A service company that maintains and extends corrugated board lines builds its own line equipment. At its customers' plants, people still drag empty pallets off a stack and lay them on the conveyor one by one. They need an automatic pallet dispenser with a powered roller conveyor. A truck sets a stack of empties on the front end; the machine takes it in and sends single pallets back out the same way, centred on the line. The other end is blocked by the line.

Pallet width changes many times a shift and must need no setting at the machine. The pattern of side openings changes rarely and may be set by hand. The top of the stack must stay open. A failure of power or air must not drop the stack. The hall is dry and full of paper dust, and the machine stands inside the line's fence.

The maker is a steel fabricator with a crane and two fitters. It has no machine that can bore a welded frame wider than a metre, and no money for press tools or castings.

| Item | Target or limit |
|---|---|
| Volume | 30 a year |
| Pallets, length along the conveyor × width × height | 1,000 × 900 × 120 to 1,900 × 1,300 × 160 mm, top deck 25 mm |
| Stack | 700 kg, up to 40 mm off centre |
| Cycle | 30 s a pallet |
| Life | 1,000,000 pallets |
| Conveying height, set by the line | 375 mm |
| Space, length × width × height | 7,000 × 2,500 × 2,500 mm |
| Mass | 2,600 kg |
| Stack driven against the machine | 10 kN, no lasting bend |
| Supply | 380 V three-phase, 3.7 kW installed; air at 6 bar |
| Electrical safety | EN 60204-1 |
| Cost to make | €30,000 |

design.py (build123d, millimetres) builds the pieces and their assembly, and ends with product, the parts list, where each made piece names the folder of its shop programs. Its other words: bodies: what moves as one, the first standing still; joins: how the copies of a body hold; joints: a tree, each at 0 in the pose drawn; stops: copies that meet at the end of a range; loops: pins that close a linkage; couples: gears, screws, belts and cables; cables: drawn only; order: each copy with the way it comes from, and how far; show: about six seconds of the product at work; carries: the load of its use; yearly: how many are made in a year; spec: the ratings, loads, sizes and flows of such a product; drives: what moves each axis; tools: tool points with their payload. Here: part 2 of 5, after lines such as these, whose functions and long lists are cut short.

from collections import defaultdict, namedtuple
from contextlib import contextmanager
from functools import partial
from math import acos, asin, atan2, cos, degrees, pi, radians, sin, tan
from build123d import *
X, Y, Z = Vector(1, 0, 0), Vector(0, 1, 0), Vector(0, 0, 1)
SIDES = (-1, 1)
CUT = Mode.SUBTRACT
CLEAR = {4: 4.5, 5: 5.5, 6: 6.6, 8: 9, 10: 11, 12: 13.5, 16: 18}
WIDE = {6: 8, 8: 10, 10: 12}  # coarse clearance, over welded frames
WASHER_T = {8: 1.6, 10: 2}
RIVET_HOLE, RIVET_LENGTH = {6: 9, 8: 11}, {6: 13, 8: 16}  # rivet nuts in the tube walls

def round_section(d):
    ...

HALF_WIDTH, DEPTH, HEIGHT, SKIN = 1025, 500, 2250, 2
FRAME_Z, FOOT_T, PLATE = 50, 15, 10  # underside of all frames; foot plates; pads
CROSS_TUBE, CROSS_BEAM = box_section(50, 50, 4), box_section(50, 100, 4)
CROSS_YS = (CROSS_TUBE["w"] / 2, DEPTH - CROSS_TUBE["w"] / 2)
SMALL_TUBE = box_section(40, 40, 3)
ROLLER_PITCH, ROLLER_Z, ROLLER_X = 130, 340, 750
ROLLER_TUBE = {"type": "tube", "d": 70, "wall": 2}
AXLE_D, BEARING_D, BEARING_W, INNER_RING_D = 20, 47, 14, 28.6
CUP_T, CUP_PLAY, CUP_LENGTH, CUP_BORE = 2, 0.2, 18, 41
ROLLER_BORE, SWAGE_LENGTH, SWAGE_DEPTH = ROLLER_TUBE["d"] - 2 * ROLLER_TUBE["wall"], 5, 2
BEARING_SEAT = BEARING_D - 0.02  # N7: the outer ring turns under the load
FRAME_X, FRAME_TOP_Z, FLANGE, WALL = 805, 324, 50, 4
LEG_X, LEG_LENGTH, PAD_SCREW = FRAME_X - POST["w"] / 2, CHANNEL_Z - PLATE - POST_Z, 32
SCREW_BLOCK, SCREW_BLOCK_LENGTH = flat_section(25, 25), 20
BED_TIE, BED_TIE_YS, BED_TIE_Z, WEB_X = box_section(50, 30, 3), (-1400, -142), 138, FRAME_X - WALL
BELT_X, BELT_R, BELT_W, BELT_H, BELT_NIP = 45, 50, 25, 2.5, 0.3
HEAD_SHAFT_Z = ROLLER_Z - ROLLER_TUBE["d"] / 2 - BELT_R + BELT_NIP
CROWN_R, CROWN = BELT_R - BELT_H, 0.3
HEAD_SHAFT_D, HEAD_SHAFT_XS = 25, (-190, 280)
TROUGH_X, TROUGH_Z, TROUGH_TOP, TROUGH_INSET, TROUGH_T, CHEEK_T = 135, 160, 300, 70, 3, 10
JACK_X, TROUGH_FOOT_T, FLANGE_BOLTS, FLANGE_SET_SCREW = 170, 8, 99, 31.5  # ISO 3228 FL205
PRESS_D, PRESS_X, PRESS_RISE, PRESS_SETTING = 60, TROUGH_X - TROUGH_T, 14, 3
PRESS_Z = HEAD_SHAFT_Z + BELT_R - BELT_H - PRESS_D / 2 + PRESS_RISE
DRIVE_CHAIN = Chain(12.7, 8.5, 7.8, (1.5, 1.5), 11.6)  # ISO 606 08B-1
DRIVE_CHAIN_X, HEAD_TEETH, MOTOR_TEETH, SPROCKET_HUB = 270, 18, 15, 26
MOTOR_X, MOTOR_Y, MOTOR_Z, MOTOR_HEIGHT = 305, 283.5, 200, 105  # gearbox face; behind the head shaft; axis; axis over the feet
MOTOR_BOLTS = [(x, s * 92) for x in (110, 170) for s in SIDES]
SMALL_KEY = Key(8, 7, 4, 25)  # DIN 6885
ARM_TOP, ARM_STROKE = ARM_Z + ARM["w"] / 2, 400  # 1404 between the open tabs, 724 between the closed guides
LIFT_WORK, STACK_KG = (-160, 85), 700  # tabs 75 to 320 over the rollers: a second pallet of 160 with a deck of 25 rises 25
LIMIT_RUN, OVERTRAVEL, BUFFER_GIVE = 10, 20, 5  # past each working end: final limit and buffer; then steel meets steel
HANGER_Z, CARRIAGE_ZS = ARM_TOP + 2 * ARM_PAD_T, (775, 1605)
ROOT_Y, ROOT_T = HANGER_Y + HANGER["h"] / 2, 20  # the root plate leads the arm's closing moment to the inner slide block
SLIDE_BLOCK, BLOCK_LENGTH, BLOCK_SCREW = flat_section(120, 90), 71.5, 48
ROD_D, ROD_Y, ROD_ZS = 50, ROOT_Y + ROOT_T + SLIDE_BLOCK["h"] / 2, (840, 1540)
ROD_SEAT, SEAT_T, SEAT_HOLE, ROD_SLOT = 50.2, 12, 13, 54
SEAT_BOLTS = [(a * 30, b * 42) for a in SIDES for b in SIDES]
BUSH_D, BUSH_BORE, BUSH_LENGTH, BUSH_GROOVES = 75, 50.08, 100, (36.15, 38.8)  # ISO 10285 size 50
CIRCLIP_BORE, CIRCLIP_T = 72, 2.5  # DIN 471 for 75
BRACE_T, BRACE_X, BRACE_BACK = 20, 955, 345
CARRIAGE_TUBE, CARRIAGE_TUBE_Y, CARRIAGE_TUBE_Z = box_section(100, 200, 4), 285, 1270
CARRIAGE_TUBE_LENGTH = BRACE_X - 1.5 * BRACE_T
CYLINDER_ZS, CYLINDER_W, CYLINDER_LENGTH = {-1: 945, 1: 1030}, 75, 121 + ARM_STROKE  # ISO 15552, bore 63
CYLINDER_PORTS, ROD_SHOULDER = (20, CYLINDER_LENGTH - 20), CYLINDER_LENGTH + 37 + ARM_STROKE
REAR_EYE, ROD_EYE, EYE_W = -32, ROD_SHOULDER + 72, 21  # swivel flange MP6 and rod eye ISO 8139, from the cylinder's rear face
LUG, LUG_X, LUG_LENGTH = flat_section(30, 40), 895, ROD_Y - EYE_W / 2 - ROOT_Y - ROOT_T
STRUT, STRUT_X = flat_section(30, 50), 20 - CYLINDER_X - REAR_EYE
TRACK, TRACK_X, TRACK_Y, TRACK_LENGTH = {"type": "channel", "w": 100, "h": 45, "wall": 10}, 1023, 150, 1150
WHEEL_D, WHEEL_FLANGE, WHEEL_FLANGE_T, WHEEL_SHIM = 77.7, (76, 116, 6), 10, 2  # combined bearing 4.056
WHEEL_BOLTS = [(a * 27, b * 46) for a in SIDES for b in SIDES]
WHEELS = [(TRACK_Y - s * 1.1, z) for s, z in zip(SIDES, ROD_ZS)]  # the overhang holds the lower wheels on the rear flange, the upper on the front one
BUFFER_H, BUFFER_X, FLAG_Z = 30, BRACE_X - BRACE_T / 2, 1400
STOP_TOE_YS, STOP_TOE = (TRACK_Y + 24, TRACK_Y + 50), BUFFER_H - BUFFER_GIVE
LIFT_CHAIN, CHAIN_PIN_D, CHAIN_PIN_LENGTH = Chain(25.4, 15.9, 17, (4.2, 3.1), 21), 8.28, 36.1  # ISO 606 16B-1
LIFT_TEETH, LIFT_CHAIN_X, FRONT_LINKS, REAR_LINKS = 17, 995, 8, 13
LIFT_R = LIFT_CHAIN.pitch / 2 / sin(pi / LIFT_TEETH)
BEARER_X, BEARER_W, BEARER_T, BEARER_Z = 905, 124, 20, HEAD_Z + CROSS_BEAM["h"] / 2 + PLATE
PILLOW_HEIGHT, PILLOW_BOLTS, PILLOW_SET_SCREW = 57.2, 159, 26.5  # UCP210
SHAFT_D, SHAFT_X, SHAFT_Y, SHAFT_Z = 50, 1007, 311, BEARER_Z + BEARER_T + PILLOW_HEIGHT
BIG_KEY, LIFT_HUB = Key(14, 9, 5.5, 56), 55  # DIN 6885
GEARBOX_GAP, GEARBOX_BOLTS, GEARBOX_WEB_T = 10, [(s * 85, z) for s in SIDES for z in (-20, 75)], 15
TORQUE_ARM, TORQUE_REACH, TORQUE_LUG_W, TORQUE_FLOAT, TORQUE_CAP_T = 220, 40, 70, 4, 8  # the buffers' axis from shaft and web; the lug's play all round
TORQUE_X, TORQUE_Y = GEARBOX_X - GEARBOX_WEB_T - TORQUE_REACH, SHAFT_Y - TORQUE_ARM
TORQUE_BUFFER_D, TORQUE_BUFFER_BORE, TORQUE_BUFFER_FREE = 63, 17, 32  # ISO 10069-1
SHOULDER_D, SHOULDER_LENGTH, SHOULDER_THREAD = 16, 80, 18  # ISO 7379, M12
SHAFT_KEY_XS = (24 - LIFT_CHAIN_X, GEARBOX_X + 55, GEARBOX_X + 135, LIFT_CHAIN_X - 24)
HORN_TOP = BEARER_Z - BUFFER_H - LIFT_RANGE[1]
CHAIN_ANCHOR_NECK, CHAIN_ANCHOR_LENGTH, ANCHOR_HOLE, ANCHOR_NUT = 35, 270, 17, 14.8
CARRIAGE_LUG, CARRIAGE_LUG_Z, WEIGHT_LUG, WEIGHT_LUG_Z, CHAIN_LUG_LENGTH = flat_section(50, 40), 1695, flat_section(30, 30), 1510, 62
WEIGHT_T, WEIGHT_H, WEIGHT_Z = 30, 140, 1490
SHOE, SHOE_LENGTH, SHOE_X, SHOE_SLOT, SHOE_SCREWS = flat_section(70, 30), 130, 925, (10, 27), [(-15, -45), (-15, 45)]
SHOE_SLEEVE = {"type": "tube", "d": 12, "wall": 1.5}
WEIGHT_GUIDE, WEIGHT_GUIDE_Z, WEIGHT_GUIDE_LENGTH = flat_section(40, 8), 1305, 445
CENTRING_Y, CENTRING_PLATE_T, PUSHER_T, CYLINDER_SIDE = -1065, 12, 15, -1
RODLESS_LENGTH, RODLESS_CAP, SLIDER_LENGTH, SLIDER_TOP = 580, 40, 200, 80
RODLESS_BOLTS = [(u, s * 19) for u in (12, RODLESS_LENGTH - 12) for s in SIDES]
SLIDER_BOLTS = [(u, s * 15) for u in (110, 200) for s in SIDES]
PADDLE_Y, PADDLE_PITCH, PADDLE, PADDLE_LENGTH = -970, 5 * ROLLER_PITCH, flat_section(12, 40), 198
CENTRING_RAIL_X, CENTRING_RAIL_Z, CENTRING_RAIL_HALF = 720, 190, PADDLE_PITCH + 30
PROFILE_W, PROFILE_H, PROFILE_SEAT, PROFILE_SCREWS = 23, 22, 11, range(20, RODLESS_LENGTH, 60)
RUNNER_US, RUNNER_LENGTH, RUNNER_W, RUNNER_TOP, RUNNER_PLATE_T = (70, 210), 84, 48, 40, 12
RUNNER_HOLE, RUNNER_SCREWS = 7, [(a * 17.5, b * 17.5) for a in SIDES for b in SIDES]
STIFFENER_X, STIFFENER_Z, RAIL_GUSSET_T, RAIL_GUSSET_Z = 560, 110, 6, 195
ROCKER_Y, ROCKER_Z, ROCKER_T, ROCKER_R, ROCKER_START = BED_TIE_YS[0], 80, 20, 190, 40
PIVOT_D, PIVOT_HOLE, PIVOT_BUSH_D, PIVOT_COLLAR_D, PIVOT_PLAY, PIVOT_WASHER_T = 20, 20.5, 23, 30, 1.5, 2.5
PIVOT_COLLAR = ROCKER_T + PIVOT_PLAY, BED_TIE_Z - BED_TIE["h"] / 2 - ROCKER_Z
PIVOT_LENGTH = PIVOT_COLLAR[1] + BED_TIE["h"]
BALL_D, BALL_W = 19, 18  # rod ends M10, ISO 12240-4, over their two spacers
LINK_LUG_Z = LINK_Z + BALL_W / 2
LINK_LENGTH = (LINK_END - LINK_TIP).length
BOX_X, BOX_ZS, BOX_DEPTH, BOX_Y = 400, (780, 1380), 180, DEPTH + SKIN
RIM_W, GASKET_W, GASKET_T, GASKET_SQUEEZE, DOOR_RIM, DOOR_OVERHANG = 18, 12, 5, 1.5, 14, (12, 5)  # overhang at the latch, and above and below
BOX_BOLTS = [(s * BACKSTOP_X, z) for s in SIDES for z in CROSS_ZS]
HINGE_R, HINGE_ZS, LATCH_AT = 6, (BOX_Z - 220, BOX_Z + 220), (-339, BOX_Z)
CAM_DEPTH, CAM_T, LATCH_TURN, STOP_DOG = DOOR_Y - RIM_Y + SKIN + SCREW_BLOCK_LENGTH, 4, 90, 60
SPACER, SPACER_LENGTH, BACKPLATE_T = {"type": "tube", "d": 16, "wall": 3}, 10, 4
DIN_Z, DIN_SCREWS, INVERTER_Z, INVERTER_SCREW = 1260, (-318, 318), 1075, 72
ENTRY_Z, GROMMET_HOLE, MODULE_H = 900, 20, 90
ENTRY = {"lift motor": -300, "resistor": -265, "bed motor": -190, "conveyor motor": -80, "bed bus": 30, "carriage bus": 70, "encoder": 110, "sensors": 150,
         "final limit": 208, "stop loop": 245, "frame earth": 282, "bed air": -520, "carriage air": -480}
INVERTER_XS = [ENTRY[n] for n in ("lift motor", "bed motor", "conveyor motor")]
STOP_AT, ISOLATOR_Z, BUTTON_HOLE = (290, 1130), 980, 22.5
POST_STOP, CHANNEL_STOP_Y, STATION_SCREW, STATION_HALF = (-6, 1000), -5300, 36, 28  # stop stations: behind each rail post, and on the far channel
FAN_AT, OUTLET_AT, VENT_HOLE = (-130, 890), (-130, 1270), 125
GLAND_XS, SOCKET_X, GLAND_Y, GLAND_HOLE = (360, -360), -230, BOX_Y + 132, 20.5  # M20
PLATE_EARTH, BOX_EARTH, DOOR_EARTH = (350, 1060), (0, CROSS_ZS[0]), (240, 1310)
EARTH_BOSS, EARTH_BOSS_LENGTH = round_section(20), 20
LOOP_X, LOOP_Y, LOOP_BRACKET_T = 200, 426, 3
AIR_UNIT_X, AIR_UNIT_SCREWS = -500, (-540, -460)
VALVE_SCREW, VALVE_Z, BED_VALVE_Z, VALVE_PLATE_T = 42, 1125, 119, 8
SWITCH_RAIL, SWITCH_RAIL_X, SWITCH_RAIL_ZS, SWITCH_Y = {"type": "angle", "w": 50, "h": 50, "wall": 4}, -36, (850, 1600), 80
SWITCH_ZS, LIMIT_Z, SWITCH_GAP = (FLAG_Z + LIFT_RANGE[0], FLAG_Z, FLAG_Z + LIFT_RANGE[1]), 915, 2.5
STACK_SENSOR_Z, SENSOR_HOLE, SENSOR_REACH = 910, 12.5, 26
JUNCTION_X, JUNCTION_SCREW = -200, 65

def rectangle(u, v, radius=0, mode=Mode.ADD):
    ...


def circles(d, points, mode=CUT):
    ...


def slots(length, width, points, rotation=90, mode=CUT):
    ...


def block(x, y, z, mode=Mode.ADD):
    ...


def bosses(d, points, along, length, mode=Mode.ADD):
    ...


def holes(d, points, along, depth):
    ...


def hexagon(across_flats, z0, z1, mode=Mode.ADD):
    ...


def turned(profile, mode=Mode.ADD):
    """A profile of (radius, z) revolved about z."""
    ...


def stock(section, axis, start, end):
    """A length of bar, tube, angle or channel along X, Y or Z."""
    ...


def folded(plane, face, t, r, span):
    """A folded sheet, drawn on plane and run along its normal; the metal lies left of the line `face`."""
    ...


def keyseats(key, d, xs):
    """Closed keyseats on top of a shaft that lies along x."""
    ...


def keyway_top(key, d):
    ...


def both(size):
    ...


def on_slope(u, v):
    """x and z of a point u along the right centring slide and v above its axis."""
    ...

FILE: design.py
def make_cylinder_lug():
    with BuildPart() as p:
        stock(LUG, "Z", 0, LUG_LENGTH)
        holes(16, [(0, 0, LUG_LENGTH)], -Z, 23)
        holes(14, [(0, 0, LUG_LENGTH)], -Z, 27)
    return p.part


def make_cylinder_strut():
    with BuildPart() as p:
        stock(STRUT, "X", BRACE_T / 2, STRUT_X)
    return p.part


def make_slide_block():
    with BuildPart() as p:
        stock(SLIDE_BLOCK, "Z", *both(BLOCK_LENGTH / 2))
        Cylinder(BUSH_D / 2, BLOCK_LENGTH, mode=CUT)
        chamfer(p.edges().filter_by(GeomType.CIRCLE).sort_by(Axis.Z)[-1], 1)
        holes(CLEAR[10], [(s * BLOCK_SCREW, SLIDE_BLOCK["h"] / 2, 0) for s in SIDES], -Y, SLIDE_BLOCK["h"])
    return p.part


def make_rod_seat():
    with BuildPart() as p:
        with BuildSketch():
            RectangleRounded(88, 112, 6)
            circles(ROD_SEAT, [(0, 0)])
            circles(10, SEAT_BOLTS)
        extrude(amount=SEAT_T)
        chamfer(p.edges().filter_by(GeomType.CIRCLE).group_by(Axis.Z)[-1].sort_by(SortBy.RADIUS)[-1], 1)
    return p.part


def make_slide_rod():
    with BuildPart() as p:
        stock(round_section(ROD_D), "X", *both(BRACE_X))
        for s in SIDES:
            holes(12, [(s * BRACE_X, 0, 0)], X * -s, 28)
            holes(10.2, [(s * BRACE_X, 0, 0)], X * -s, 34)
    return p.part


def make_rod_cap():
    with BuildPart() as p:
        with BuildSketch():
            Circle(ROD_D / 2 + 11)
            circles(CLEAR[12], [(0, 0)])
        extrude(amount=6)
    return p.part


def rod_slots():
    """Open to the rear, so that a rod comes out with its seats and blocks while the carriage stays in."""
    slots(ROD_SLOT + 2 * (BRACE_BACK - ROD_Y), ROD_SLOT, [(BRACE_BACK, z) for z in ROD_ZS], 0)
    circles(SEAT_HOLE, [(ROD_Y + a, z + b) for z in ROD_ZS for a, b in SEAT_BOLTS])


def make_end_brace():
    (low, high), front = CARRIAGE_ZS, TRACK_Y - 48
    with BuildPart() as p:
        with BuildSketch(Plane.YZ) as outline:
            Polygon((front, low), (BRACE_BACK, low), (BRACE_BACK, high), (front, high), (front, high - 130), (210, high - 220),
                    (210, low + 220), (front, low + 130), align=None)
            fillet(outline.vertices(), 10)
            rectangle(STOP_TOE_YS, (low - STOP_TOE, low))
            rod_slots()
            circles(10, [(y + a, z + b) for y, z in WHEELS for a, b in WHEEL_BOLTS])
            circles(30, [(CARRIAGE_TUBE_Y, CARRIAGE_TUBE_Z)])  # vents the tube
        extrude(amount=BRACE_T / 2, both=True)
    return p.part


def make_middle_brace():
    (low, high), front, vane, room = CARRIAGE_ZS, 130, SWITCH_Y - 16, CYLINDER_W / 2 + 4.5
    with BuildPart() as p:
        with BuildSketch(Plane.YZ) as outline:
            Polygon((front, low), (BRACE_BACK, low), (BRACE_BACK, high), (ROOT_Y, high), (ROOT_Y, CARRIAGE_TUBE_Z), (front, CARRIAGE_TUBE_Z - 140), align=None)
            fillet(outline.vertices(), 10)
            rectangle((vane, ROOT_Y), (FLAG_Z - OVERTRAVEL, FLAG_Z + OVERTRAVEL))  # trips the end switches at the working ends
            rectangle((vane, front), (LIMIT_Z - LIFT_WORK[1] - LIMIT_RUN, LIMIT_Z - LIFT_WORK[0] + LIMIT_RUN))  # the final limit opens when this leaves it
            rectangle((ROD_Y - room, BRACE_BACK + 20), (CYLINDER_ZS[-1] - room, CYLINDER_ZS[1] + room), 10, CUT)
            rod_slots()
        extrude(amount=BRACE_T / 2, both=True)
    return p.part


def make_carriage_tube():
    with BuildPart() as p:
        stock(CARRIAGE_TUBE, "X", 0, CARRIAGE_TUBE_LENGTH)
    return p.part


def make_stop_horn():
    """Its shoulder meets the buffer and its toe the bearer; it carries the chain's lug."""
    front, back, (near, far) = TRACK_Y - 25, SHAFT_Y - 36, STOP_TOE_YS
    with BuildPart() as p:
        with BuildSketch(Plane.YZ):
            Polygon((front, CARRIAGE_ZS[1]), (back, CARRIAGE_ZS[1]), (back, CARRIAGE_LUG_Z + 30), (far, HORN_TOP + STOP_TOE), (near, HORN_TOP + STOP_TOE),
                    (near, HORN_TOP), (front, HORN_TOP), align=None)
        extrude(amount=BRACE_T / 2, both=True)
    return p.part


def make_valve_plate():
    with BuildPart() as p:
        with BuildSketch():
            rectangle(both(65), (-85, 28), 4)
            circles(6, [(s * VALVE_SCREW, 0) for s in SIDES])
        extrude(amount=VALVE_PLATE_T)
    return p.part


def make_wheel_shim():
    """Its thickness is picked at assembly, to set the side thrust rollers to the welded tracks."""
    with BuildPart() as p:
        with BuildSketch():
            RectangleRounded(*WHEEL_FLANGE)
            circles(CLEAR[10], WHEEL_BOLTS)
        extrude(amount=WHEEL_SHIM)
    return p.part


def make_track():
    with BuildPart() as p:
        stock(TRACK, "Z", 0, TRACK_LENGTH)
    return p.part


def make_buffer_shelf():
    with BuildPart() as p:
        with BuildSketch():
            rectangle((-20, TRACK_X - BUFFER_X), both(TRACK["w"] / 2))
            circles(10, [(0, 0)])
        extrude(amount=-FOOT_T)
    return p.part


# ---------------------------------------------------------------- Lift drive

def make_bearer():
    with BuildPart() as p:
        with BuildSketch():
            rectangle(both(BEARER_W / 2), (2, DEPTH - 2), 5)
            circles(WIDE[10], [(s * PAD_SCREW, y) for s in SIDES for y in CROSS_YS])
            circles(16, [(0, SHAFT_Y + s * PILLOW_BOLTS / 2) for s in SIDES])
            circles(10, [(s * (BUFFER_X - BEARER_X), TRACK_Y) for s in SIDES])
            circles(12, [(TORQUE_X + BEARER_X, TORQUE_Y)])  # the left one takes the torque arm's screw
        extrude(amount=BEARER_T)
    return p.part


def make_gearbox_web():
    """The torque arm. It is bolted to the gearbox alone, stands clear of the bearer and lifts off over the shaft."""
    toe, low, top = -TORQUE_ARM - TORQUE_LUG_W / 2, GEARBOX_GAP - PILLOW_HEIGHT, 100
    with BuildPart() as p:
        with BuildSketch(Plane.YZ) as outline:
            Polygon((toe, low), (110, low), (110, top), (-110, top), (toe, 30), align=None)
            fillet(outline.vertices(), 8)
            slots(200, 80, [(0, -60)])
            circles(CLEAR[12], GEARBOX_BOLTS)
        extrude(amount=-GEARBOX_WEB_T)
    return p.part


def make_torque_lug():
    with BuildPart() as p:
        with BuildSketch() as outline:
            rectangle((-TORQUE_LUG_W / 2, TORQUE_REACH), both(TORQUE_LUG_W / 2))
            fillet(outline.vertices().group_by(Axis.X)[0], 15)
            circles(SHOULDER_D + 2 * TORQUE_FLOAT, [(0, 0)])
        extrude(amount=GEARBOX_WEB_T)
    return p.part


def make_torque_cap():
    with BuildPart() as p:
        with BuildSketch():
            Circle(TORQUE_LUG_W / 2)
            circles(TORQUE_BUFFER_BORE, [(0, 0)])
        extrude(amount=TORQUE_CAP_T)
    return p.part


def make_lift_shaft():
    with BuildPart() as p:
        stock(round_section(SHAFT_D), "X", *both(SHAFT_X))
        keyseats(BIG_KEY, SHAFT_D, SHAFT_KEY_XS)
    return p.part


def chain_lug(section):
    with BuildPart() as p:
        stock(section, "X", 0, CHAIN_LUG_LENGTH)
        holes(ANCHOR_HOLE, [(LIFT_CHAIN_X - BRACE_X, 0, section["h"] / 2)], -Z, section["h"])
    return p.part


def make_carriage_lug():
    return chain_lug(CARRIAGE_LUG)


def make_counterweight():
    with BuildPart() as p:
        with BuildSketch(Plane.XZ):
            Rectangle(2 * BRACE_X, WEIGHT_H)
            circles(8, [(s * (SHOE_X + x), z) for s in SIDES for x, z in SHOE_SCREWS])
            circles(50, [(s * 500, 15) for s in SIDES])  # lifting eyes
        extrude(amount=WEIGHT_T / 2, both=True)
    return p.part


def make_weight_lug():
    return chain_lug(WEIGHT_LUG)


def make_weight_shoe():
    with BuildPart() as p:
        stock(SHOE, "Z", *both(SHOE_LENGTH / 2))
        block((SHOE["w"] / 2 - SHOE_SLOT[1], SHOE["w"] / 2), both(SHOE_SLOT[0] / 2), both(SHOE_LENGTH / 2), CUT)
        holes(SHOE_SLEEVE["d"] + 0.2, [(x, SHOE["h"] / 2, z) for x, z in SHOE_SCREWS], -Y, SHOE["h"])
    return p.part


def make_shoe_sleeve():
    with BuildPart() as p:
        stock(SHOE_SLEEVE, "Z", -SHOE["h"], 0)
    return p.part


def make_weight_guide():
    with BuildPart() as p:
        stock(WEIGHT_GUIDE, "Z", 0, WEIGHT_GUIDE_LENGTH)
    return p.part


# ---------------------------------------------------------------- Centring device

def make_centring_plate():
    half = [(745, 90), (745, 122), (WEB_X, 122), (WEB_X, 235), (765, 235), (765, 150), on_slope(4, 32), on_slope(RODLESS_LENGTH, 32),
            (TROUGH_X + 15, 290), (TROUGH_X + 15, TROUGH_Z - 12)]
    with BuildPart() as p:
        with BuildSketch(Plane.XZ):
            Polygon(*half, *[(-x, z) for x, z in half[::-1]], align=None)
            circles(8, [(CYLINDER_SIDE * x, z) for x, z in (on_slope(*b) for b in RODLESS_BOLTS)])
            circles(6, [(s * x, z) for s in SIDES for x, z in [(VALVE_SCREW, BED_VALVE_Z), *(on_slope(u, 0) for u in PROFILE_SCREWS)]])
        extrude(amount=CENTRING_PLATE_T)
    return p.part


def make_centring_stiffener():
    with BuildPart() as p:
        stock(BED_TIE, "X", *both(STIFFENER_X))
    return p.part


def rail_carrier(reach, t, hole, bolts):
    x, z, half = CENTRING_RAIL_X, CENTRING_RAIL_Z, SMALL_TUBE["w"] / 2
    with BuildPart() as p:
        with BuildSketch(Plane.XZ):
            Polygon(on_slope(reach, -30), on_slope(40, -30), (x + 12, z - 40), (x + 12, z - half), (x - half, z - half), (x - half, z + 12),
                    on_slope(reach, 30), align=None)
            circles(hole, [on_slope(*b) for b in bolts])
        extrude(amount=t / 2, both=True)
    return p.part


def make_pusher_plate():
    return rail_carrier(220, PUSHER_T, CLEAR[8], SLIDER_BOLTS)


def make_runner_plate():
    return rail_carrier(240, RUNNER_PLATE_T, RUNNER_HOLE, [(u + a, b) for u in RUNNER_US for a, b in RUNNER_SCREWS])


def make_rail_gusset():
    with BuildPart() as p:
        with BuildSketch():
            Polygon((0, 0), (80, 0), (80, 8), (8, 80), (0, 80), align=None)
        extrude(amount=RAIL_GUSSET_T / 2, both=True)
    return p.part


def make_link_lug():
    with BuildPart() as p:
        stock(SCREW_BLOCK, "Z", 0, CENTRING_RAIL_Z + 12 - LINK_LUG_Z)
        holes(10, [(0, 0, 0)], Z, 18)
        holes(8.5, [(0, 0, 0)], Z, 21)
    return p.part


def make_rocker():
    with BuildPart() as p:
        with BuildSketch() as outline:
            half = [(0, -26), (ROCKER_R + 15, -13), (ROCKER_R + 15, 13)]
            Polygon(*half, *[(-x, -y) for x, y in half], align=None)
            fillet(outline.vertices(), 10)
            circles(PIVOT_BUSH_D, [(0, 0)])
            circles(10, [(x, 0) for x in both(ROCKER_R)])
        extrude(amount=ROCKER_T)
    return p.part


def make_rocker_pin():
    r, collar, (near, far), top = PIVOT_D / 2, PIVOT_COLLAR_D / 2, PIVOT_COLLAR, PIVOT_LENGTH
    with BuildPart() as p:
        turned([(0, 0), (r - 0.5, 0), (r, 0.5), (r, near), (collar, near), (collar, far), (r, far), (r, top - 2), (r - 2, top), (0, top)])
        holes(10, [(0, 0, 0)], Z, 18)
        holes(8.5, [(0, 0, 0)], Z, 21)
    return p.part


def make_centring_rail():
    with BuildPart() as p:
        stock(SMALL_TUBE, "Y", *both(CENTRING_RAIL_HALF))
    return p.part


def make_centring_paddle():
    with BuildPart() as p:
        stock(PADDLE, "Z", 0, PADDLE_LENGTH)
    return p.part


# ---------------------------------------------------------------- Sensor mounts and control box

def make_sensor_bracket():
    with BuildPart() as p:
        folded(Plane.YZ, [(SENSOR_REACH, -30), (SENSOR_REACH, 0), (-18, 0)], WALL, WALL, both(18))
        holes(SENSOR_HOLE, [(0, 0, 0)], -Z, WALL)
    return p.part


def make_switch_rail():
    with BuildPart() as p:
        stock(SWITCH_RAIL, "Z", *SWITCH_RAIL_ZS)
        holes(SENSOR_HOLE, [(SWITCH_Y - CROSS_TUBE["w"], 0, z) for z in (LIMIT_Z, *SWITCH_ZS)], Y, WALL)
    return p.part


def make_loop_bracket():
    with BuildPart() as p:
        with BuildSketch():
            rectangle(both(18), (-16, DEPTH - CROSS_TUBE["w"] - LOOP_Y))
            circles(GLAND_HOLE, [(0, 0)])
        extrude(amount=-LOOP_BRACKET_T)
    return p.part


def make_earth_boss():
    with BuildPart() as p:
        stock(EARTH_BOSS, "Z", 0, EARTH_BOSS_LENGTH)
        holes(6, [(0, 0, EARTH_BOSS_LENGTH)], -Z, 13)
        holes(5, [(0, 0, EARTH_BOSS_LENGTH)], -Z, 15)
    return p.part


def entries(air):
    return [(x, ENTRY_Z) for name, x in ENTRY.items() if name.endswith("air") == air]


def entry_window():
    rectangle((ENTRY["lift motor"] - 25, ENTRY["frame earth"] + 25), (ENTRY_Z - 22, ENTRY_Z + 22), 10, CUT)


def make_control_box():
    """The walls meet corner to corner; these four seams and their reliefs are welded shut when the rim goes on."""
    (low, high), bend, seam = BOX_ZS, 2 * SKIN + 1, SKIN + 0.2
    with BuildPart() as p:
        folded(Plane.XY, [(-BOX_X, BOX_DEPTH), (-BOX_X, 0), (BOX_X, 0), (BOX_X, BOX_DEPTH)], SKIN, SKIN, (low + bend, high - bend))
        folded(Plane.YZ, [(BOX_DEPTH, high), (0, high), (0, low), (BOX_DEPTH, low)], SKIN, SKIN, both(BOX_X - bend))
        for s, z in zip(SIDES, BOX_ZS):
            block((s * BOX_X, s * (BOX_X - SKIN)), (bend, BOX_DEPTH), (low + seam, high - seam))
            block(both(BOX_X - seam), (bend, BOX_DEPTH), (z, z - s * SKIN))
        with BuildSketch(Plane.XZ):
            circles(GLAND_HOLE, entries(air=False), Mode.ADD)
            circles(WIDE[8], BOX_BOLTS, Mode.ADD)
            circles(6, [BOX_EARTH], Mode.ADD)
        extrude(amount=-SKIN, mode=CUT)
        holes(GLAND_HOLE, [(x, GLAND_Y - BOX_Y, low) for x in (*GLAND_XS, SOCKET_X)], Z, SKIN)
        holes(BUTTON_HOLE, [(BOX_X, GLAND_Y - BOX_Y, ISOLATOR_Z)], -X, SKIN)
    return p.part

def box_frame(inset, width, t):
    with BuildPart() as p:
        with BuildSketch(Plane.XZ):
            for edge, mode in ((inset, Mode.ADD), (inset + width, CUT)):
                rectangle(both(BOX_X - edge), (BOX_ZS[0] + edge, BOX_ZS[1] - edge), 2, mode)
        extrude(amount=t)
    return p.part


def make_box_rim():
    return box_frame(0, RIM_W, SKIN)


def make_door_gasket():
    return box_frame((RIM_W - GASKET_W) / 2, GASKET_W, GASKET_T)


def make_backplate():
    with BuildPart() as p:
        with BuildSketch(Plane.XZ):
            rectangle(both(BOX_X - 32), (BOX_ZS[0] + RIM_W + 4, BOX_ZS[1] - 40), 5)
            entry_window()
            circles(WIDE[8], BOX_BOLTS)
            circles(4, [(x, DIN_Z) for x in DIN_SCREWS] + [(x, INVERTER_Z + s * INVERTER_SCREW) for x in INVERTER_XS for s in SIDES])
            circles(6, [PLATE_EARTH])
            slots(90, 40, [BOX_EARTH])
        extrude(amount=BACKPLATE_T)
    return p.part


def make_spacer():
    with BuildPart() as p:
        stock(SPACER, "Y", 0, SPACER_LENGTH)
    return p.part


def make_latch_keeper():
    with BuildPart() as p:
        stock(SCREW_BLOCK, "Z", -SCREW_BLOCK_LENGTH, 0)
    return p.part


def make_box_door():
    """Its rim is folded over the box on the three free sides."""
    left, low, high, bend = -BOX_X - DOOR_OVERHANG[0], BOX_ZS[0] - DOOR_OVERHANG[1], BOX_ZS[1] + DOOR_OVERHANG[1], 2 * SKIN + 1
    with BuildPart() as p:
        folded(Plane.YZ, [(-DOOR_RIM, low), (0, low), (0, high), (-DOOR_RIM, high)], SKIN, SKIN, (left + bend, BOX_X))
        folded(Plane.XY, [(BOX_X, 0), (left, 0), (left, -DOOR_RIM)], SKIN, SKIN, (low + bend, high - bend))
        with BuildSketch(Plane.XZ):
            circles(6, [DOOR_EARTH], Mode.ADD)
            circles(BUTTON_HOLE, [STOP_AT, LATCH_AT], Mode.ADD)
            with Locations(FAN_AT, OUTLET_AT):
                Rectangle(VENT_HOLE, VENT_HOLE)
        extrude(amount=SKIN, mode=CUT)
    return p.part


# ---------------------------------------------------------------- Bought: fasteners

def shank(d, length):
    lead = min(0.6, 0.12 * d)
    return [(0, -length), (d / 2 - lead, -length), (d / 2, lead - length), (d / 2, 0)]


def hex_head(across_flats, height):
    r, corner = across_flats / 2, across_flats * 0.58
    hexagon(across_flats, 0, height)
    turned([(0, 0), (r, 0), (corner, r / 8), (corner, height - r / 8), (r, height), (0, height)], Mode.INTERSECT)


SPANNER = {6: 10, 8: 13, 10: 16, 12: 18, 16: 24}


def make_socket_screw(d, length):
    head, key = {4: (7, 3), 6: (10, 5), 8: (13, 6), 10: (16, 8), 12: (18, 10)}[d]
    with BuildPart() as p:
        turned(shank(d, length) + [(head / 2, 0), (head / 2, 0.9 * d), (head / 2 - 0.09 * d, d), (0, d)])
        hexagon(key, 0.45 * d, d, CUT)
    return p.part


def make_button_screw(d, length):
    head, height, key = {4: (7.6, 2.2, 2.5), 6: (10.5, 3.3, 4), 8: (14, 4.4, 5)}[d]
    with BuildPart() as p:
        with BuildSketch(Plane.XZ):
            with BuildLine():
                Polyline((0.42 * d, height), (0, height), *shank(d, length), (head / 2, 0), (head / 2, 0.15 * height))
                RadiusArc((head / 2, 0.15 * height), (0.42 * d, height), -d)
            make_face()
        revolve(axis=Axis.Z)
        hexagon(key, 0.4 * height, height, CUT)
    return p.part


def make_hex_bolt(d, length):
    with BuildPart() as p:
        hex_head(SPANNER[d], {8: 5.3, 10: 6.4, 12: 7.5, 16: 10}[d])
        turned(shank(d, length) + [(0, 0)])
    return p.part


def make_shoulder_screw():
    r, thread_end = SHOULDER_D / 2, [(a, z - SHOULDER_LENGTH) for a, z in shank(12, SHOULDER_THREAD)]
    with BuildPart() as p:
        turned(thread_end + [(r, -SHOULDER_LENGTH), (r, 0), (12, 0), (12, 10), (11, 11), (0, 11)])
        hexagon(8, 5, 11, CUT)
    return p.part


def make_set_screw(d, length):
    with BuildPart() as p:
        turned(shank(d, length) + [(0, 0)])
        hexagon(d / 2, -d / 2, 0, CUT)
    return p.part


def make_nut(d, height):
    with BuildPart() as p:
        hex_head(SPANNER[d], height)
        holes(d, [(0, 0, 0)], Z, d)
    return p.part


def make_thin_nut(d):
    return make_nut(d, d / 2)


def make_rivet_nut(d):
    r, length = RIVET_HOLE[d] / 2, RIVET_LENGTH[d]
    with BuildPart() as p:
        turned([(r, 0), (r - 1, 0), (r - 1, d + 1 - length), (d / 2, d + 1 - length), (d / 2, -length), (r, -length)])
    return p.part


def make_clinch_nut():
    with BuildPart() as p:
        turned([(2, -0.9), (2.7, -0.9), (2.7, 0), (3.95, 0), (3.95, 2), (2, 2)])
    return p.part


def make_earth_stud():
    with BuildPart() as p:
        turned([(0, 0), (3, 0), (3, 15.4), (2.4, 16), (0, 16)])
    return p.part


def make_jack_stud():
    with BuildPart() as p:
        bosses(16, [(0, 0, 0)], -Z, 100)
    return p.part


def make_key(key):
    with BuildPart() as p:
        with BuildSketch():
            SlotOverall(key.length, key.w)
        extrude(amount=key.h)
    return p.part


def make_levelling_foot():
    with BuildPart() as p:
        turned([(0, 0), (42, 0), (42, 4), (36, 9), (16, 18), (8, 20), (8, 120), (0, 120)])
        hexagon(21, 19, 29)
    return p.part


def make_buffer():
    with BuildPart() as p:
        turned(shank(10, 12) + [(20, 0), (20, BUFFER_H - 4), (16, BUFFER_H), (0, BUFFER_H)])
    return p.part


def make_torque_buffer():
    """At its free height; the shoulder screw squeezes it against the lug."""
    return ring(TORQUE_BUFFER_BORE, TORQUE_BUFFER_D, 0, TORQUE_BUFFER_FREE)


# ---------------------------------------------------------------- Bought: bearings

def ring(bore, outside, z0, z1, screw=0, screw_z=0):
    with BuildPart() as p:
        turned([(bore / 2, z0), (outside / 2, z0), (outside / 2, z1), (bore / 2, z1)])
        if screw:
            holes(screw, [(0, 0, screw_z)], X, outside)
    return p.part


def make_washer(d):
    return ring(1.05 * d, 2 * d, 0, WASHER_T[d])


def make_large_washer():
    return ring(10.5, 30, 0, PIVOT_WASHER_T)


def make_inner_ring():
    return ring(AXLE_D, INNER_RING_D, 0, BEARING_W)


def make_outer_ring():
    return ring(INNER_RING_D + 0.1, BEARING_D, 0, BEARING_W)


def make_roller_cup():
    """A pressed bearing housing. Its seat stands free of the skirt, whose cone takes the tube's rolled end."""
    seat, bore, skirt = BEARING_SEAT / 2, CUP_BORE / 2, ROLLER_BORE / 2 - CUP_PLAY
    neck, knee = ROLLER_BORE / 2 - SWAGE_DEPTH, CUP_T + SWAGE_LENGTH * (1 - CUP_PLAY / SWAGE_DEPTH)
    wall = [(neck, CUP_T), (skirt, knee), (skirt, CUP_LENGTH)]
    with BuildPart() as p:
        turned([(seat + 0.5, 0), (skirt - 1, 0), (skirt, 1), (skirt, CUP_T), *wall, *[(r - CUP_T, z) for r, z in wall[::-1]],
                (seat + CUP_T, CUP_T), (seat + CUP_T, BEARING_W + CUP_T), (bore, BEARING_W + CUP_T), (bore, BEARING_W), (seat, BEARING_W), (seat, 0.5)])
    return p.part


def make_slide_bush():
    """Its crowned shell lets it tilt by half a degree in the block; crown, liner and wipers are drawn as one"""
    r, groove, (near, far), end = BUSH_D / 2 - 0.015, CIRCLIP_BORE / 2, BUSH_GROOVES, BUSH_LENGTH / 2
    half = [(r, near), (groove, near), (groove, far), (r, far), (r, end - 1), (r - 1, end), (BUSH_BORE / 2 + 1, end), (BUSH_BORE / 2, end - 1)]
    with BuildPart() as p:
        turned([(a, -z) for a, z in half[::-1]] + half)
    return p.part


def make_circlip():
    with BuildPart() as p:
        with BuildSketch():
            Circle(CIRCLIP_BORE / 2 + 7)
            circles(CIRCLIP_BORE, [(0, 0)])
            rectangle((0, BUSH_D), both(3), mode=CUT)
            circles(3, [(CIRCLIP_BORE / 2 + 3.5, y) for y in both(6.5)])
        extrude(amount=CIRCLIP_T)
    return p.part


def make_rocker_bush():
    return ring(PIVOT_D + 0.06, PIVOT_BUSH_D, 0, ROCKER_T)


def profile_section(span, play=0, mode=Mode.ADD):
    for half, z in ((PROFILE_W / 2, (0, 9 + play)), (PROFILE_W / 2 - 3, (0, PROFILE_H)), (PROFILE_W / 2, (15 - play, PROFILE_H + play))):
        block(span, both(half + play), z, mode)


def make_profile_rail():
    with BuildPart() as p:
        profile_section((0, RODLESS_LENGTH))
        holes(7, [(u, 0, 0) for u in PROFILE_SCREWS], Z, PROFILE_H)
        holes(11, [(u, 0, PROFILE_SEAT) for u in PROFILE_SCREWS], Z, PROFILE_H)
    return p.part


def make_runner_block():
    with BuildPart() as p:
        block(both(RUNNER_LENGTH / 2), both(RUNNER_W / 2), (5.5, RUNNER_TOP))
        profile_section(both(RUNNER_LENGTH / 2), 0.03, CUT)
        holes(6, [(a, b, RUNNER_TOP) for a, b in RUNNER_SCREWS], -Z, 9)
    return p.part


def make_tie_rod():
    """Along x, between the middles of its two rod ends."""
    ends = [Vector(0, 0), Vector(LINK_LENGTH, 0)]
    with BuildPart() as p:
        bosses(28, [end - Z * 5.25 for end in ends], Z, 10.5)
        bosses(10, ends[:1], X, LINK_LENGTH)
        bosses(14, [(30, 0, 0)], X, LINK_LENGTH - 60)
        with Locations(*ends):
            Sphere(BALL_D / 2 + 0.05, mode=CUT)
    return p.part


def make_tie_rod_ball():
    with BuildPart() as p:
        Sphere(BALL_D / 2)
        Cylinder(6.5, BALL_W)
        Cylinder(5.03, BALL_D, mode=CUT)
    return p.part


def make_flange_bearing():
    with BuildPart() as p:
        with BuildSketch():
            Polygon((-55, -14), (-13, -31), (13, -31), (55, -14), (55, 14), (13, 31), (-13, 31), (-55, 14), align=None)
            circles(31, [(s * FLANGE_BOLTS / 2, 0) for s in SIDES], Mode.ADD)
            circles(12, [(s * FLANGE_BOLTS / 2, 0) for s in SIDES])
        extrude(amount=15)
        turned([(0, 0), (34, 0), (34, 22), (29, 27), (0, 27)])
        bosses(7, [(0, 30, 18)], Y, 12)  # grease nipple
        holes(34.1, [(0, 0, 0)], Z, 27)
    return p.part


def make_flange_bearing_insert():
    return ring(HEAD_SHAFT_D, 34, 2, 36, 6, FLANGE_SET_SCREW)


def make_pillow_block():
    with BuildPart() as p:
        block(both(30), both(103), (-PILLOW_HEIGHT, 21 - PILLOW_HEIGHT))
        block(both(18), both(55), (-PILLOW_HEIGHT, 0))
        bosses(112, [(-20, 0, 0)], X, 40)
        bosses(8, [(0, 0, 50)], Z, 16)  # grease nipple
        holes(63.1, [(-30, 0, 0)], X, 60)
        holes(19, [(0, s * PILLOW_BOLTS / 2, 0) for s in SIDES], -Z, PILLOW_HEIGHT)
    return p.part


def make_pillow_block_insert():
    return ring(SHAFT_D, 63, -19, 32.6, 8, PILLOW_SET_SCREW)


def make_guide_wheel_hub():
    """Flange and stud of a combined bearing, with the side thrust roller in its nose."""
    nose = TRACK_X - TRACK["wall"] - BRACE_X - WHEEL_SHIM - 0.2
    with BuildPart() as p:
        with BuildSketch():
            RectangleRounded(*WHEEL_FLANGE)
            circles(CLEAR[10], WHEEL_BOLTS)
        extrude(amount=WHEEL_FLANGE_T)
        turned([(0, 0), (28, 0), (28, 23.9), (22.5, 23.9), (22.5, 47.1), (27, 47.1), (27, 51), (0, 51)])
        bosses(26, [(-9, 0, nose - 13)], X, 18)
    return p.part


def make_guide_wheel():
    r = WHEEL_D / 2
    with BuildPart() as p:
        turned([(22.55, 24), (r - 2, 24), (r, 26), (r, 45), (r - 2, 47), (22.55, 47)])
    return p.part


def make_pressure_roller():
    end, bore = PRESS_X - 6, PRESS_D / 2 - 2
    with BuildPart() as p:
        turned([(7.55, -end), (PRESS_D / 2, -end), (PRESS_D / 2, end), (7.55, end), (7.55, end - 14), (bore, end - 14), (bore, 14 - end), (7.55, 14 - end)])
    return p.part


def make_pressure_spindle():
    with BuildPart() as p:
        Cylinder(7.5, 2 * PRESS_X)
        for s in SIDES:
            bosses(20, [(0, 0, s * PRESS_X)], Z * -s, 5.9)
            holes(8, [(0, 0, s * PRESS_X)], Z * -s, 16)
    return p.part


# ---------------------------------------------------------------- Bought: belts, chains and sprockets

def belt_outline(wheels, mode=Mode.ADD):
    """A loop that runs clockwise round wheels (centre, radius); those with a negative radius lie outside it."""
    pairs = list(zip(wheels, wheels[1:] + wheels[:1]))
    normals = [(b - a).normalized().rotate(Axis.Z, degrees(acos((ra - rb) / (b - a).length))) for (a, ra), (b, rb) in pairs]
    edges = []
    for ((a, ra), (b, rb)), on, off in zip(pairs, normals[-1:] + normals, normals):
        wrap = degrees(atan2(on.Y, on.X) - atan2(off.Y, off.X)) % 360 - 360 * (ra < 0)
        edges += [Edge.make_three_point_arc(a + on * ra, a + on.rotate(Axis.Z, -wrap / 2) * ra, a + off * ra), Edge.make_line(a + off * ra, b + off * rb)]
    add(-Face(Wire(edges)), mode=mode)


def make_belt(section):
    head = -section.span / 2
    upper = [(head + y, PRESS_Z - HEAD_SHAFT_Z, PRESS_D / 2) for y in section.press_ys]
    upper += [(y - section.middle, ROLLER_Z - HEAD_SHAFT_Z, BELT_NIP - BELT_H - ROLLER_TUBE["d"] / 2) for y in section.roller_ys[1:-1]]
    wheels = [(head, 0, CROWN_R), *sorted(upper), (-head, 0, CROWN_R)]
    with BuildPart() as p:
        with BuildSketch(Plane.YZ):
            belt_outline([(Vector(y, z), r + BELT_H) for y, z, r in wheels])
            belt_outline([(Vector(y, z), r) for y, z, r in wheels], CUT)
        extrude(amount=BELT_W / 2, both=True)
    return p.part


def pitch_radius(chain, teeth):
    return chain.pitch / 2 / sin(pi / teeth)


def chain_run(chain, teeth, centres):
    """Roller centres round a sprocket at the origin and one `centres` along +x, and the angle of a seated roller on each."""
    r0, r1 = (pitch_radius(chain, n) for n in teeth)
    leave = pi / 2 - asin((r0 - r1) / centres)
    wrap0, wrap1 = teeth[0] * (1 - leave / pi), teeth[1] * leave / pi  # in pitches
    links = 2 * round((wrap0 + wrap1) / 2 + centres * sin(leave) / chain.pitch)
    straight = (links - wrap0 - wrap1) / 2

    def first(a):
        return Vector(r0 * cos(a), r0 * sin(a))

    def second(a):
        return Vector(centres + r1 * cos(a), r1 * sin(a))

    def roller(k):
        if k < straight:
            return first(-leave) + (second(-leave) - first(-leave)) * (k / straight)
        if k < straight + wrap1:
            return second((k - straight) * 2 * pi / teeth[1] - leave)
        if k < links - wrap0:
            return second(leave) + (first(leave) - second(leave)) * ((k - straight - wrap1) / straight)
        return first((k - links) * 2 * pi / teeth[0] - leave)

    return [roller(k) for k in range(links)], (degrees(-leave), degrees(-leave) - straight * 360 / teeth[1])


MOTOR_WAY = Vector(0, MOTOR_Y, MOTOR_Z - HEAD_SHAFT_Z)
MOTOR_ANGLE = degrees(asin(MOTOR_WAY.Z / MOTOR_WAY.length))
DRIVE_ROLLERS, DRIVE_PHASES = chain_run(DRIVE_CHAIN, (HEAD_TEETH, MOTOR_TEETH), MOTOR_WAY.length)
LIFT_PINS = ([Vector(k * LIFT_CHAIN.pitch, -LIFT_R) for k in range(FRONT_LINKS, 0, -1)]
             + [Vector(0, -LIFT_R).rotate(Axis.Z, -360 * k / LIFT_TEETH) for k in range(LIFT_TEETH // 2 + 1)]
             + [Vector((k + 0.5) * LIFT_CHAIN.pitch, LIFT_R) for k in range(REAR_LINKS)])


def chain_links(chain, rollers, pairs):
    """Rollers, and the plates between pairs of pins; the first pair is an outer link."""
    half = chain.inside / 2
    bosses(chain.roller, [at - Z * half for at in rollers], Z, chain.inside)
    for layer, plate in enumerate(chain.plates):
        near = half + layer * chain.plates[0]
        with BuildSketch(Plane.XY.offset(near), Plane.XY.offset(-near - plate)) as outline:
            with Locations(*[Plane(origin=(a + b) / 2, x_dir=b - a, z_dir=Z) for a, b in pairs[1 - layer::2]]):
                SlotCenterToCenter(chain.pitch, chain.height * (1 - 0.1 * layer))
        extrude(outline.sketch, plate)


def make_drive_chain():
    with BuildPart() as p:
        chain_links(DRIVE_CHAIN, DRIVE_ROLLERS, list(zip(DRIVE_ROLLERS[-1:] + DRIVE_ROLLERS, DRIVE_ROLLERS)))
    return p.part


def make_lift_chain():
    """It ends in two connecting links, whose own hardened pins pass through the anchors."""
    with BuildPart() as p:
        chain_links(LIFT_CHAIN, LIFT_PINS[1:-1], list(zip(LIFT_PINS, LIFT_PINS[1:])))
        bosses(CHAIN_PIN_D, [at - Z * CHAIN_PIN_LENGTH / 2 for at in LIFT_PINS], Z, CHAIN_PIN_LENGTH)
    return p.part


def make_chain_anchor():
    """Its eye takes the place of an inner link; the two nuts on its shank level the carriage."""
    half = LIFT_CHAIN.height / 2
    with BuildPart() as p:
        with BuildSketch(Plane.YZ):
            Circle(half)
            rectangle(both(half), (-CHAIN_ANCHOR_NECK, 0))
            circles(CHAIN_PIN_D + 0.07, [(0, 0)])
        extrude(amount=LIFT_CHAIN.inside / 2 + LIFT_CHAIN.plates[0] - 0.2, both=True)
        bosses(16, [(0, 0, -CHAIN_ANCHOR_LENGTH)], Z, CHAIN_ANCHOR_LENGTH - CHAIN_ANCHOR_NECK)
    return p.part


def sprocket_plate(chain, teeth, phase):
    """A toothed plate about x, with a gap at `phase` degrees from +y."""
    r, seat = pitch_radius(chain, teeth), chain.roller / 2 + 0.15
    with BuildSketch(Plane.YZ) as outline:
        Circle(r + 0.4 * chain.roller)
        with PolarLocations(r, teeth, phase):
            Circle(seat, mode=CUT)
            Polygon((-0.5 * seat, -0.85 * seat), (seat, -1.7 * seat), (seat, 1.7 * seat), (-0.5 * seat, 0.85 * seat), align=None, mode=CUT)
    extrude(outline.sketch, 0.46 * chain.inside, both=True)


def hub_sprocket(chain, teeth, phase, hub_d, hub, bore, key):
    """The hub reaches to x = hub; the keyway is on top and the set screw under it."""
    with BuildPart() as p:
        sprocket_plate(chain, teeth, phase)
        bosses(hub_d, [(min(hub, 0), 0, 0)], X, abs(hub))
        holes(bore, [(-abs(hub), 0, 0)], X, 2 * abs(hub))
        block(both(hub), both(key.w / 2), (0, keyway_top(key, bore)), CUT)
        holes(8, [(0.7 * hub, 0, 0)], -Z, hub_d)
    return p.part


def make_head_sprocket():
    return hub_sprocket(DRIVE_CHAIN, HEAD_TEETH, DRIVE_PHASES[0] + MOTOR_ANGLE, 48, -SPROCKET_HUB, HEAD_SHAFT_D, SMALL_KEY)


def make_motor_sprocket():
    return hub_sprocket(DRIVE_CHAIN, MOTOR_TEETH, DRIVE_PHASES[1] + MOTOR_ANGLE, 46, SPROCKET_HUB, HEAD_SHAFT_D, SMALL_KEY)


def make_lift_sprocket():
    """Its keyway lies under a tooth gap, so that the two on the shaft run in step."""
    return hub_sprocket(LIFT_CHAIN, LIFT_TEETH, 90, 80, -LIFT_HUB, SHAFT_D, BIG_KEY)


# ---------------------------------------------------------------- Bought: motors and cylinders

def finned_motor(d, z, x0, x1, cowl):
    """A ribbed motor frame along x at height z, with its fan cowl and grille."""
    with BuildSketch(Plane.YZ.offset(x0)) as frame:
        with Locations((0, z)):
            Circle(d / 2 - 10)
            with PolarLocations(d / 2 - 8, 28):
                Rectangle(12, 4)
    extrude(frame.sketch, x1 - x0)
    with BuildPart() as hood:
        bosses(d, [(x1, 0, z)], X, cowl)
        fillet(hood.edges().sort_by(Axis.X)[-1], 16)
        for k in range(-4, 5):
            reach = ((d / 2 - 20) ** 2 - (12 * k) ** 2) ** 0.5
            block((x1 + cowl - 3, x1 + cowl), both(reach), (z + 12 * k - 3, z + 12 * k + 3), CUT)
    add(hood.part)


def make_roller_gearmotor():
    with BuildPart() as p:
        bosses(156, [(12, 0, 0)], X, 106)
        fillet(p.edges().sort_by(Axis.X)[0], 26)
        bosses(76, [(0, 0, 0)], X, 12)
        bosses(160, [(108, 0, 0)], X, 12)
        finned_motor(160, 0, 120, 275, 92)
        block((95, 185), both(108), (-MOTOR_HEIGHT, 15 - MOTOR_HEIGHT))
        block((95, 160), both(55), (-MOTOR_HEIGHT, -40))
        block((40, 106), (-79, -50), (-10, 30))  # boss for the rating plate
        block((188, 258), (60, 120), both(42))  # terminal box
        bosses(22, [(258, 98, 0)], X, 18)
        with BuildSketch(Plane.XY.offset(-MOTOR_HEIGHT)):  # slots for chain tension
            with Locations(*MOTOR_BOLTS):
                SlotOverall(21, CLEAR[10], rotation=90)
        extrude(amount=15, mode=CUT)
        holes(30.1, [(0, 0, 0)], X, 60)
    return p.part


def make_roller_gearmotor_shaft():
    shoulder = DRIVE_CHAIN_X + SPROCKET_HUB - MOTOR_X
    with BuildPart() as p:
        bosses(30, [(shoulder, 0, 0)], X, 59.9 - shoulder)
        bosses(HEAD_SHAFT_D, [(shoulder, 0, 0)], -X, 36)
        keyseats(SMALL_KEY, HEAD_SHAFT_D, [shoulder - 15])
    return p.part


def make_lift_gearmotor():
    with BuildPart() as p:
        with BuildSketch(Plane.YZ):
            rectangle(both(118), (-290, 115), 45)
        extrude(amount=190)
        bosses(200, [(190, 0, -180)], X, 25)
        finned_motor(196, -180, 215, 470, 170)  # the cowl covers fan and brake
        bosses(58, [(630, 0, -180)], X, 55)  # encoder
        block((270, 390), (-160, -80), (-235, -125))  # terminal box
        bosses(24, [(270, -140, -180)], -X, 20)
        holes(70.1, [(0, 0, 0)], X, 190)
        holes(12, [(0, y, z) for y, z in GEARBOX_BOLTS], X, 24)
    return p.part


def make_lift_gearmotor_hub():
    with BuildPart() as p:
        bosses(70, [(0, 0, 0)], X, 191)
        bosses(90, [(190.1, 0, 0)], X, 20)
        holes(SHAFT_D, [(0, 0, 0)], X, 211)
        block((0, 211), both(BIG_KEY.w / 2), (0, keyway_top(BIG_KEY, SHAFT_D)), CUT)
        holes(8, [(200, 0, 0)], -Z, 45)
    return p.part


def swivel_eye(x):
    """A spherical bearing for a bolt along z; its ball is drawn as one with the eye"""
    bosses(42, [(x, 0, -7.5)], Z, 15)
    bosses(24, [(x, 0, -EYE_W / 2)], Z, EYE_W)
    holes(16.06, [(x, 0, -EYE_W / 2)], Z, EYE_W)


def make_arm_cylinder():
    """Along x from its rear face, ports toward +z."""
    with BuildPart() as p:
        with BuildSketch(Plane.YZ, Plane.YZ.offset(CYLINDER_LENGTH - 38)):
            RectangleRounded(CYLINDER_W, CYLINDER_W, 8)
        extrude(amount=38)
        with BuildSketch(Plane.YZ.offset(-10)):  # barrel, and the foot of the swivel flange
            RectangleRounded(71, 71, 16)
        extrude(amount=CYLINDER_LENGTH)
        block((REAR_EYE, 0), both(20), both(7.5))
        swivel_eye(REAR_EYE)
        bosses(45, [(CYLINDER_LENGTH, 0, 0)], X, 26)
        bosses(20, [(x, 0, 35) for x in CYLINDER_PORTS], Z, 20)  # G3/8 pilot checks
        block((42, CYLINDER_LENGTH - 42), (10, 18), (35, 42))  # position transmitter over the whole stroke
        holes(63, [(45, 0, 0)], X, ARM_STROKE + 31)
        holes(20.1, [(50, 0, 0)], X, CYLINDER_LENGTH)
    return p.part


def make_arm_cylinder_rod():
    piston = 45 + ARM_STROKE
    with BuildPart() as p:
        bosses(62.9, [(piston, 0, 0)], X, 31)
        bosses(20, [(piston, 0, 0)], X, ROD_SHOULDER - piston)
        bosses(25, [(ROD_SHOULDER, 0, 0)], X, 46)  # lock nut and shank of the rod eye, M16 x 1.5
        block((ROD_SHOULDER, ROD_EYE), both(9), both(7.5))
        swivel_eye(ROD_EYE)
    return p.part


def make_centring_cylinder():
    with BuildPart() as p:
        block((0, RODLESS_LENGTH), both(28), (0, 52))
        block((0, RODLESS_LENGTH), both(6), (52, 57))  # slot and sealing band
        block((0, RODLESS_LENGTH), both(10), (57, 63))
        for u in (0, RODLESS_LENGTH - RODLESS_CAP):
            block((u, u + RODLESS_CAP), both(30), (0, 70))
        holes(CLEAR[8], [(u, v, 0) for u, v in RODLESS_BOLTS], Z, 70)
    return p.part


def make_centring_slider():
    span = (RODLESS_CAP, RODLESS_CAP + SLIDER_LENGTH)
    with BuildPart() as p:
        block(span, both(30), (53, SLIDER_TOP))
        block(span, both(6.05), (53, 57), CUT)
        block(span, both(10.05), (56.95, 63.05), CUT)
        holes(8, [(u, v, SLIDER_TOP) for u, v in SLIDER_BOLTS], -Z, 15)
    return p.part


def make_valve_terminal():
    """Two double valves with their throttles, and an input module; working ports at both ends, air and bus on the face."""
    with BuildPart() as p:
        block(both(60), both(25), (0, 32))
        for s in SIDES:
            block(both(32), (s * 11, s * 24), (32, 42))
            bosses(14, [(s * 60, t * 12, 20) for t in SIDES], X * s, 12)
        bosses(14, [(s * 15, 0, 32) for s in SIDES], Z, 12)
        holes(CLEAR[6], [(s * VALVE_SCREW, 0, 0) for s in SIDES], Z, 32)
    return p.part


def make_air_unit():
    """Lockable shut-off, filter regulator with gauge and dump valve; y is up."""
    with BuildPart() as p:
        block(both(55), (-80, 12), (0, 3))
        block(both(85), (-85, -30), (3, 63))
        bosses(42, [(-55, -85, 33)], -Y, 95)
        bosses(34, [(-55, -30, 33)], Y, 20)
        bosses(42, [(-55, -57, 63)], Z, 16)
        block((50, 80), (-115, -85), (18, 48))
        bosses(14, [(s * 20, -85, 45) for s in SIDES], -Y, 14)
        holes(CLEAR[6], [(x - AIR_UNIT_X, 0, 0) for x in AIR_UNIT_SCREWS], Z, 3)
    return p.part


# ---------------------------------------------------------------- Bought: electrics

def make_sensor():
    """M12 x 1 barrel that looks along +z from z = 0."""
    with BuildPart() as p:
        turned([(0, -62), (4.5, -62), (4.5, -50), (6, -50), (6, 0), (0, 0)])
    return p.part


def make_junction_box():
    with BuildPart() as p:
        block(both(JUNCTION_SCREW + 8), both(15), (0, 4))
        block(both(JUNCTION_SCREW - 10), both(25), (0, 42))
        bosses(13, [(20 * k, -25, 30) for k in range(-2, 3)], -Y, 14)
        bosses(16, [(0, 25, 30)], Y, 14)
        holes(CLEAR[4], [(s * JUNCTION_SCREW, 0, 0) for s in SIDES], Z, 4)
    return p.part


def make_braking_resistor():
    with BuildPart() as p:
        block(both(JUNCTION_SCREW + 8), both(15), (0, 4))
        block(both(JUNCTION_SCREW - 10), both(30), (0, 30))
        holes(CLEAR[4], [(s * JUNCTION_SCREW, 0, 0) for s in SIDES], Z, 4)
    return p.part


def make_din_rail():
    """IEC 60715 top-hat rail, 35 x 7.5."""
    length = both(DIN_SCREWS[1] + 12)
    with BuildPart() as p:
        block(length, both(13.5), (0, 7.5))
        block(length, both(17.5), (6.5, 7.5))
        block(length, both(12.5), (1, 7.5), CUT)
        holes(CLEAR[5], [(x, 0, 0) for x in DIN_SCREWS], Z, 1)
    return p.part


def make_module(width, depth, height=MODULE_H):
    """Switchgear for the top-hat rail, with a row of terminals above and below."""
    count = max(2, int(width // 15))
    with BuildPart() as p:
        block(both(width / 2), both(height / 2), (3, depth - 18))
        block(both(width / 2), both(height / 2 - 18), (3, depth))
        block(both(width / 2), both(17.5), (6.5, 7.5), CUT)
        block(both(width / 2), both(17), (3, 6.5), CUT)
        holes(6, [((k + 0.5 - count / 2) * width / count, s * (height / 2 - 9), depth - 18) for k in range(count) for s in SIDES], -Z, 4)
    return p.part


def make_inverter(width):
    with BuildPart() as p:
        block(both(width / 2), both(INVERTER_SCREW + 8), (0, 4))
        block(both(width / 2), both(64), (4, 130))
        for k in range(-3, 4):  # heat sink
            block((9 * k - 2.5, 9 * k + 2.5), both(64), (8, 40), CUT)
        block(both(25), (5, 52), (130, 134))  # keypad
        holes(CLEAR[4], [(0, s * INVERTER_SCREW, 0) for s in SIDES], Z, 4)
    return p.part


def panel_catches(width, height):
    """Four sprung barbs that catch behind the edges of a cut-out in the door."""
    with BuildSketch(*[Plane.YZ.offset(x) for x in both(width / 3)]) as barbs:
        for s in SIDES:
            Polygon(*[(s * (height / 2 + y), z) for y, z in ((0, -SKIN), (0, -12), (0.8, -SKIN - 1), (0.8, -SKIN))][::s], align=None)
    extrude(barbs.sketch, 8, both=True)


def make_vent(depth):
    """Louvred filter housing; the deeper one holds the fan."""
    with BuildPart() as p:
        with BuildSketch():
            RectangleRounded(VENT_HOLE + 24, VENT_HOLE + 24, 5)
        extrude(amount=6)
        block(both(VENT_HOLE / 2), both(VENT_HOLE / 2), (-depth, 0))
        holes(VENT_HOLE - 7, [(0, 0, 0)], -Z, depth)
        for k in range(-4, 5):
            block(both(56), (13 * k - 4.5, 13 * k + 4.5), (0, 6), CUT)
        panel_catches(VENT_HOLE, VENT_HOLE)
    return p.part


def make_line_socket():
    with BuildPart() as p:
        turned([(0, -14), (10, -14), (10, 0), (11.5, 0), (11.5, 22), (9.5, 22), (9.5, 8), (0, 8)])
        hexagon(25, 0, 5)
        block((8, 10), both(1), (8, 20))  # key
    return p.part


def make_stop_station():
    with BuildPart() as p:
        block(both(STATION_SCREW + 6), both(8), (0, 4))
        block(both(STATION_HALF), both(16), (0, 26))
        turned([(0, 26), (10, 26), (10, 36), (16, 36), (16, 43), (11, 47), (0, 48)])
        holes(CLEAR[4], [(x, 0, 0) for x in both(STATION_SCREW)], Z, 4)
    return p.part


def make_stop_button():
    r = BUTTON_HOLE / 2
    with BuildPart() as p:
        turned([(0, -50), (r, -50), (r, 0), (15, 0), (15, 10), (10, 10), (10, 20), (20, 20), (20, 27), (14, 32), (0, 33)])
    return p.part


def make_main_switch():
    with BuildPart() as p:
        with BuildSketch():
            RectangleRounded(64, 64, 6)
        extrude(amount=8)
        bosses(46, [(0, 0, 8)], Z, 10)
        block(both(6), both(26), (18, 34))
        holes(8, [(-6, 14, 26)], X, 12)  # padlock
        bosses(BUTTON_HOLE, [(0, 0, 0)], -Z, 60)
    return p.part


def sector(r, start, sweep, z, mode=Mode.ADD):
    with Locations((0, 0, z[0])):
        Cylinder(r, z[1] - z[0], sweep, rotation=(0, 0, start), align=None, mode=mode)


def make_hinge_box_leaf():
    with BuildPart() as p:
        block((-HINGE_R, 3 - HINGE_R), (-40, 0), (-40, 0))
        bosses(2 * HINGE_R, [(0, 0, 0)], -Z, 40)
        bosses(6, [(0, 0, 0)], Z, 42)
        bosses(10, [(0, 0, 40.1)], Z, 2)
    return p.part


def make_hinge_door_leaf():
    with BuildPart() as p:
        block((-40, 0), (-HINGE_R, 3 - HINGE_R), (0.05, 40))
        bosses(2 * HINGE_R, [(0, 0, 40)], -Z, 39.95)
        holes(6.1, [(0, 0, 0)], Z, 40)
    return p.part


def make_latch_housing():
    r = BUTTON_HOLE / 2
    with BuildPart() as p:
        turned([(6.05, 0.1 - CAM_DEPTH), (r, 0.1 - CAM_DEPTH), (r, 0), (14, 0), (14, 4), (6.05, 4)])
        sector(9.1, 0, STOP_DOG + LATCH_TURN, (0.9, 4), CUT)
    return p.part


def make_latch_spindle():
    with BuildPart() as p:
        turned([(0, -CAM_DEPTH), (6, -CAM_DEPTH), (6, 4.1), (9, 4.1), (9, 6), (0, 6)])
        block(both(4), both(4), (0.5 - CAM_DEPTH - CAM_T, 14))  # squares for the cam and the key
        sector(9, 0, STOP_DOG, (1, 5))
        holes(6, [(0, 0, -CAM_DEPTH - CAM_T)], Z, 15)
    return p.part


def make_latch_cam():
    """Its ramps draw the door onto the gasket."""
    half = [(4, -CAM_DEPTH), (11, -CAM_DEPTH - 2.5), (11, -CAM_DEPTH - CAM_T)]
    with BuildPart() as p:
        with BuildSketch(Plane.YZ.offset(-10)):
            Polygon(*[(-y, z) for y, z in half], *half[::-1], align=None)
        extrude(amount=52, dir=X)
        block(both(4.05), both(4.05), (-CAM_DEPTH - CAM_T, 0), CUT)
    return p.part


def make_grommet():
    r = GROMMET_HOLE / 2
    with BuildPart() as p:
        turned([(6, -SKIN - 2), (r, -SKIN - 2), (r + 1.5, -SKIN), (r, -SKIN), (r, 0), (r + 3, 0), (r + 3, 2), (6, 2)])
    return p.part


def make_gland():
    with BuildPart() as p:
        turned([(0, -10), (10, -10), (10, 0), (11, 0), (11, 20), (8, 25), (0, 25)])
        hexagon(24, 0, 6)
        holes(12, [(0, 0, -10)], Z, 35)
    return p.part
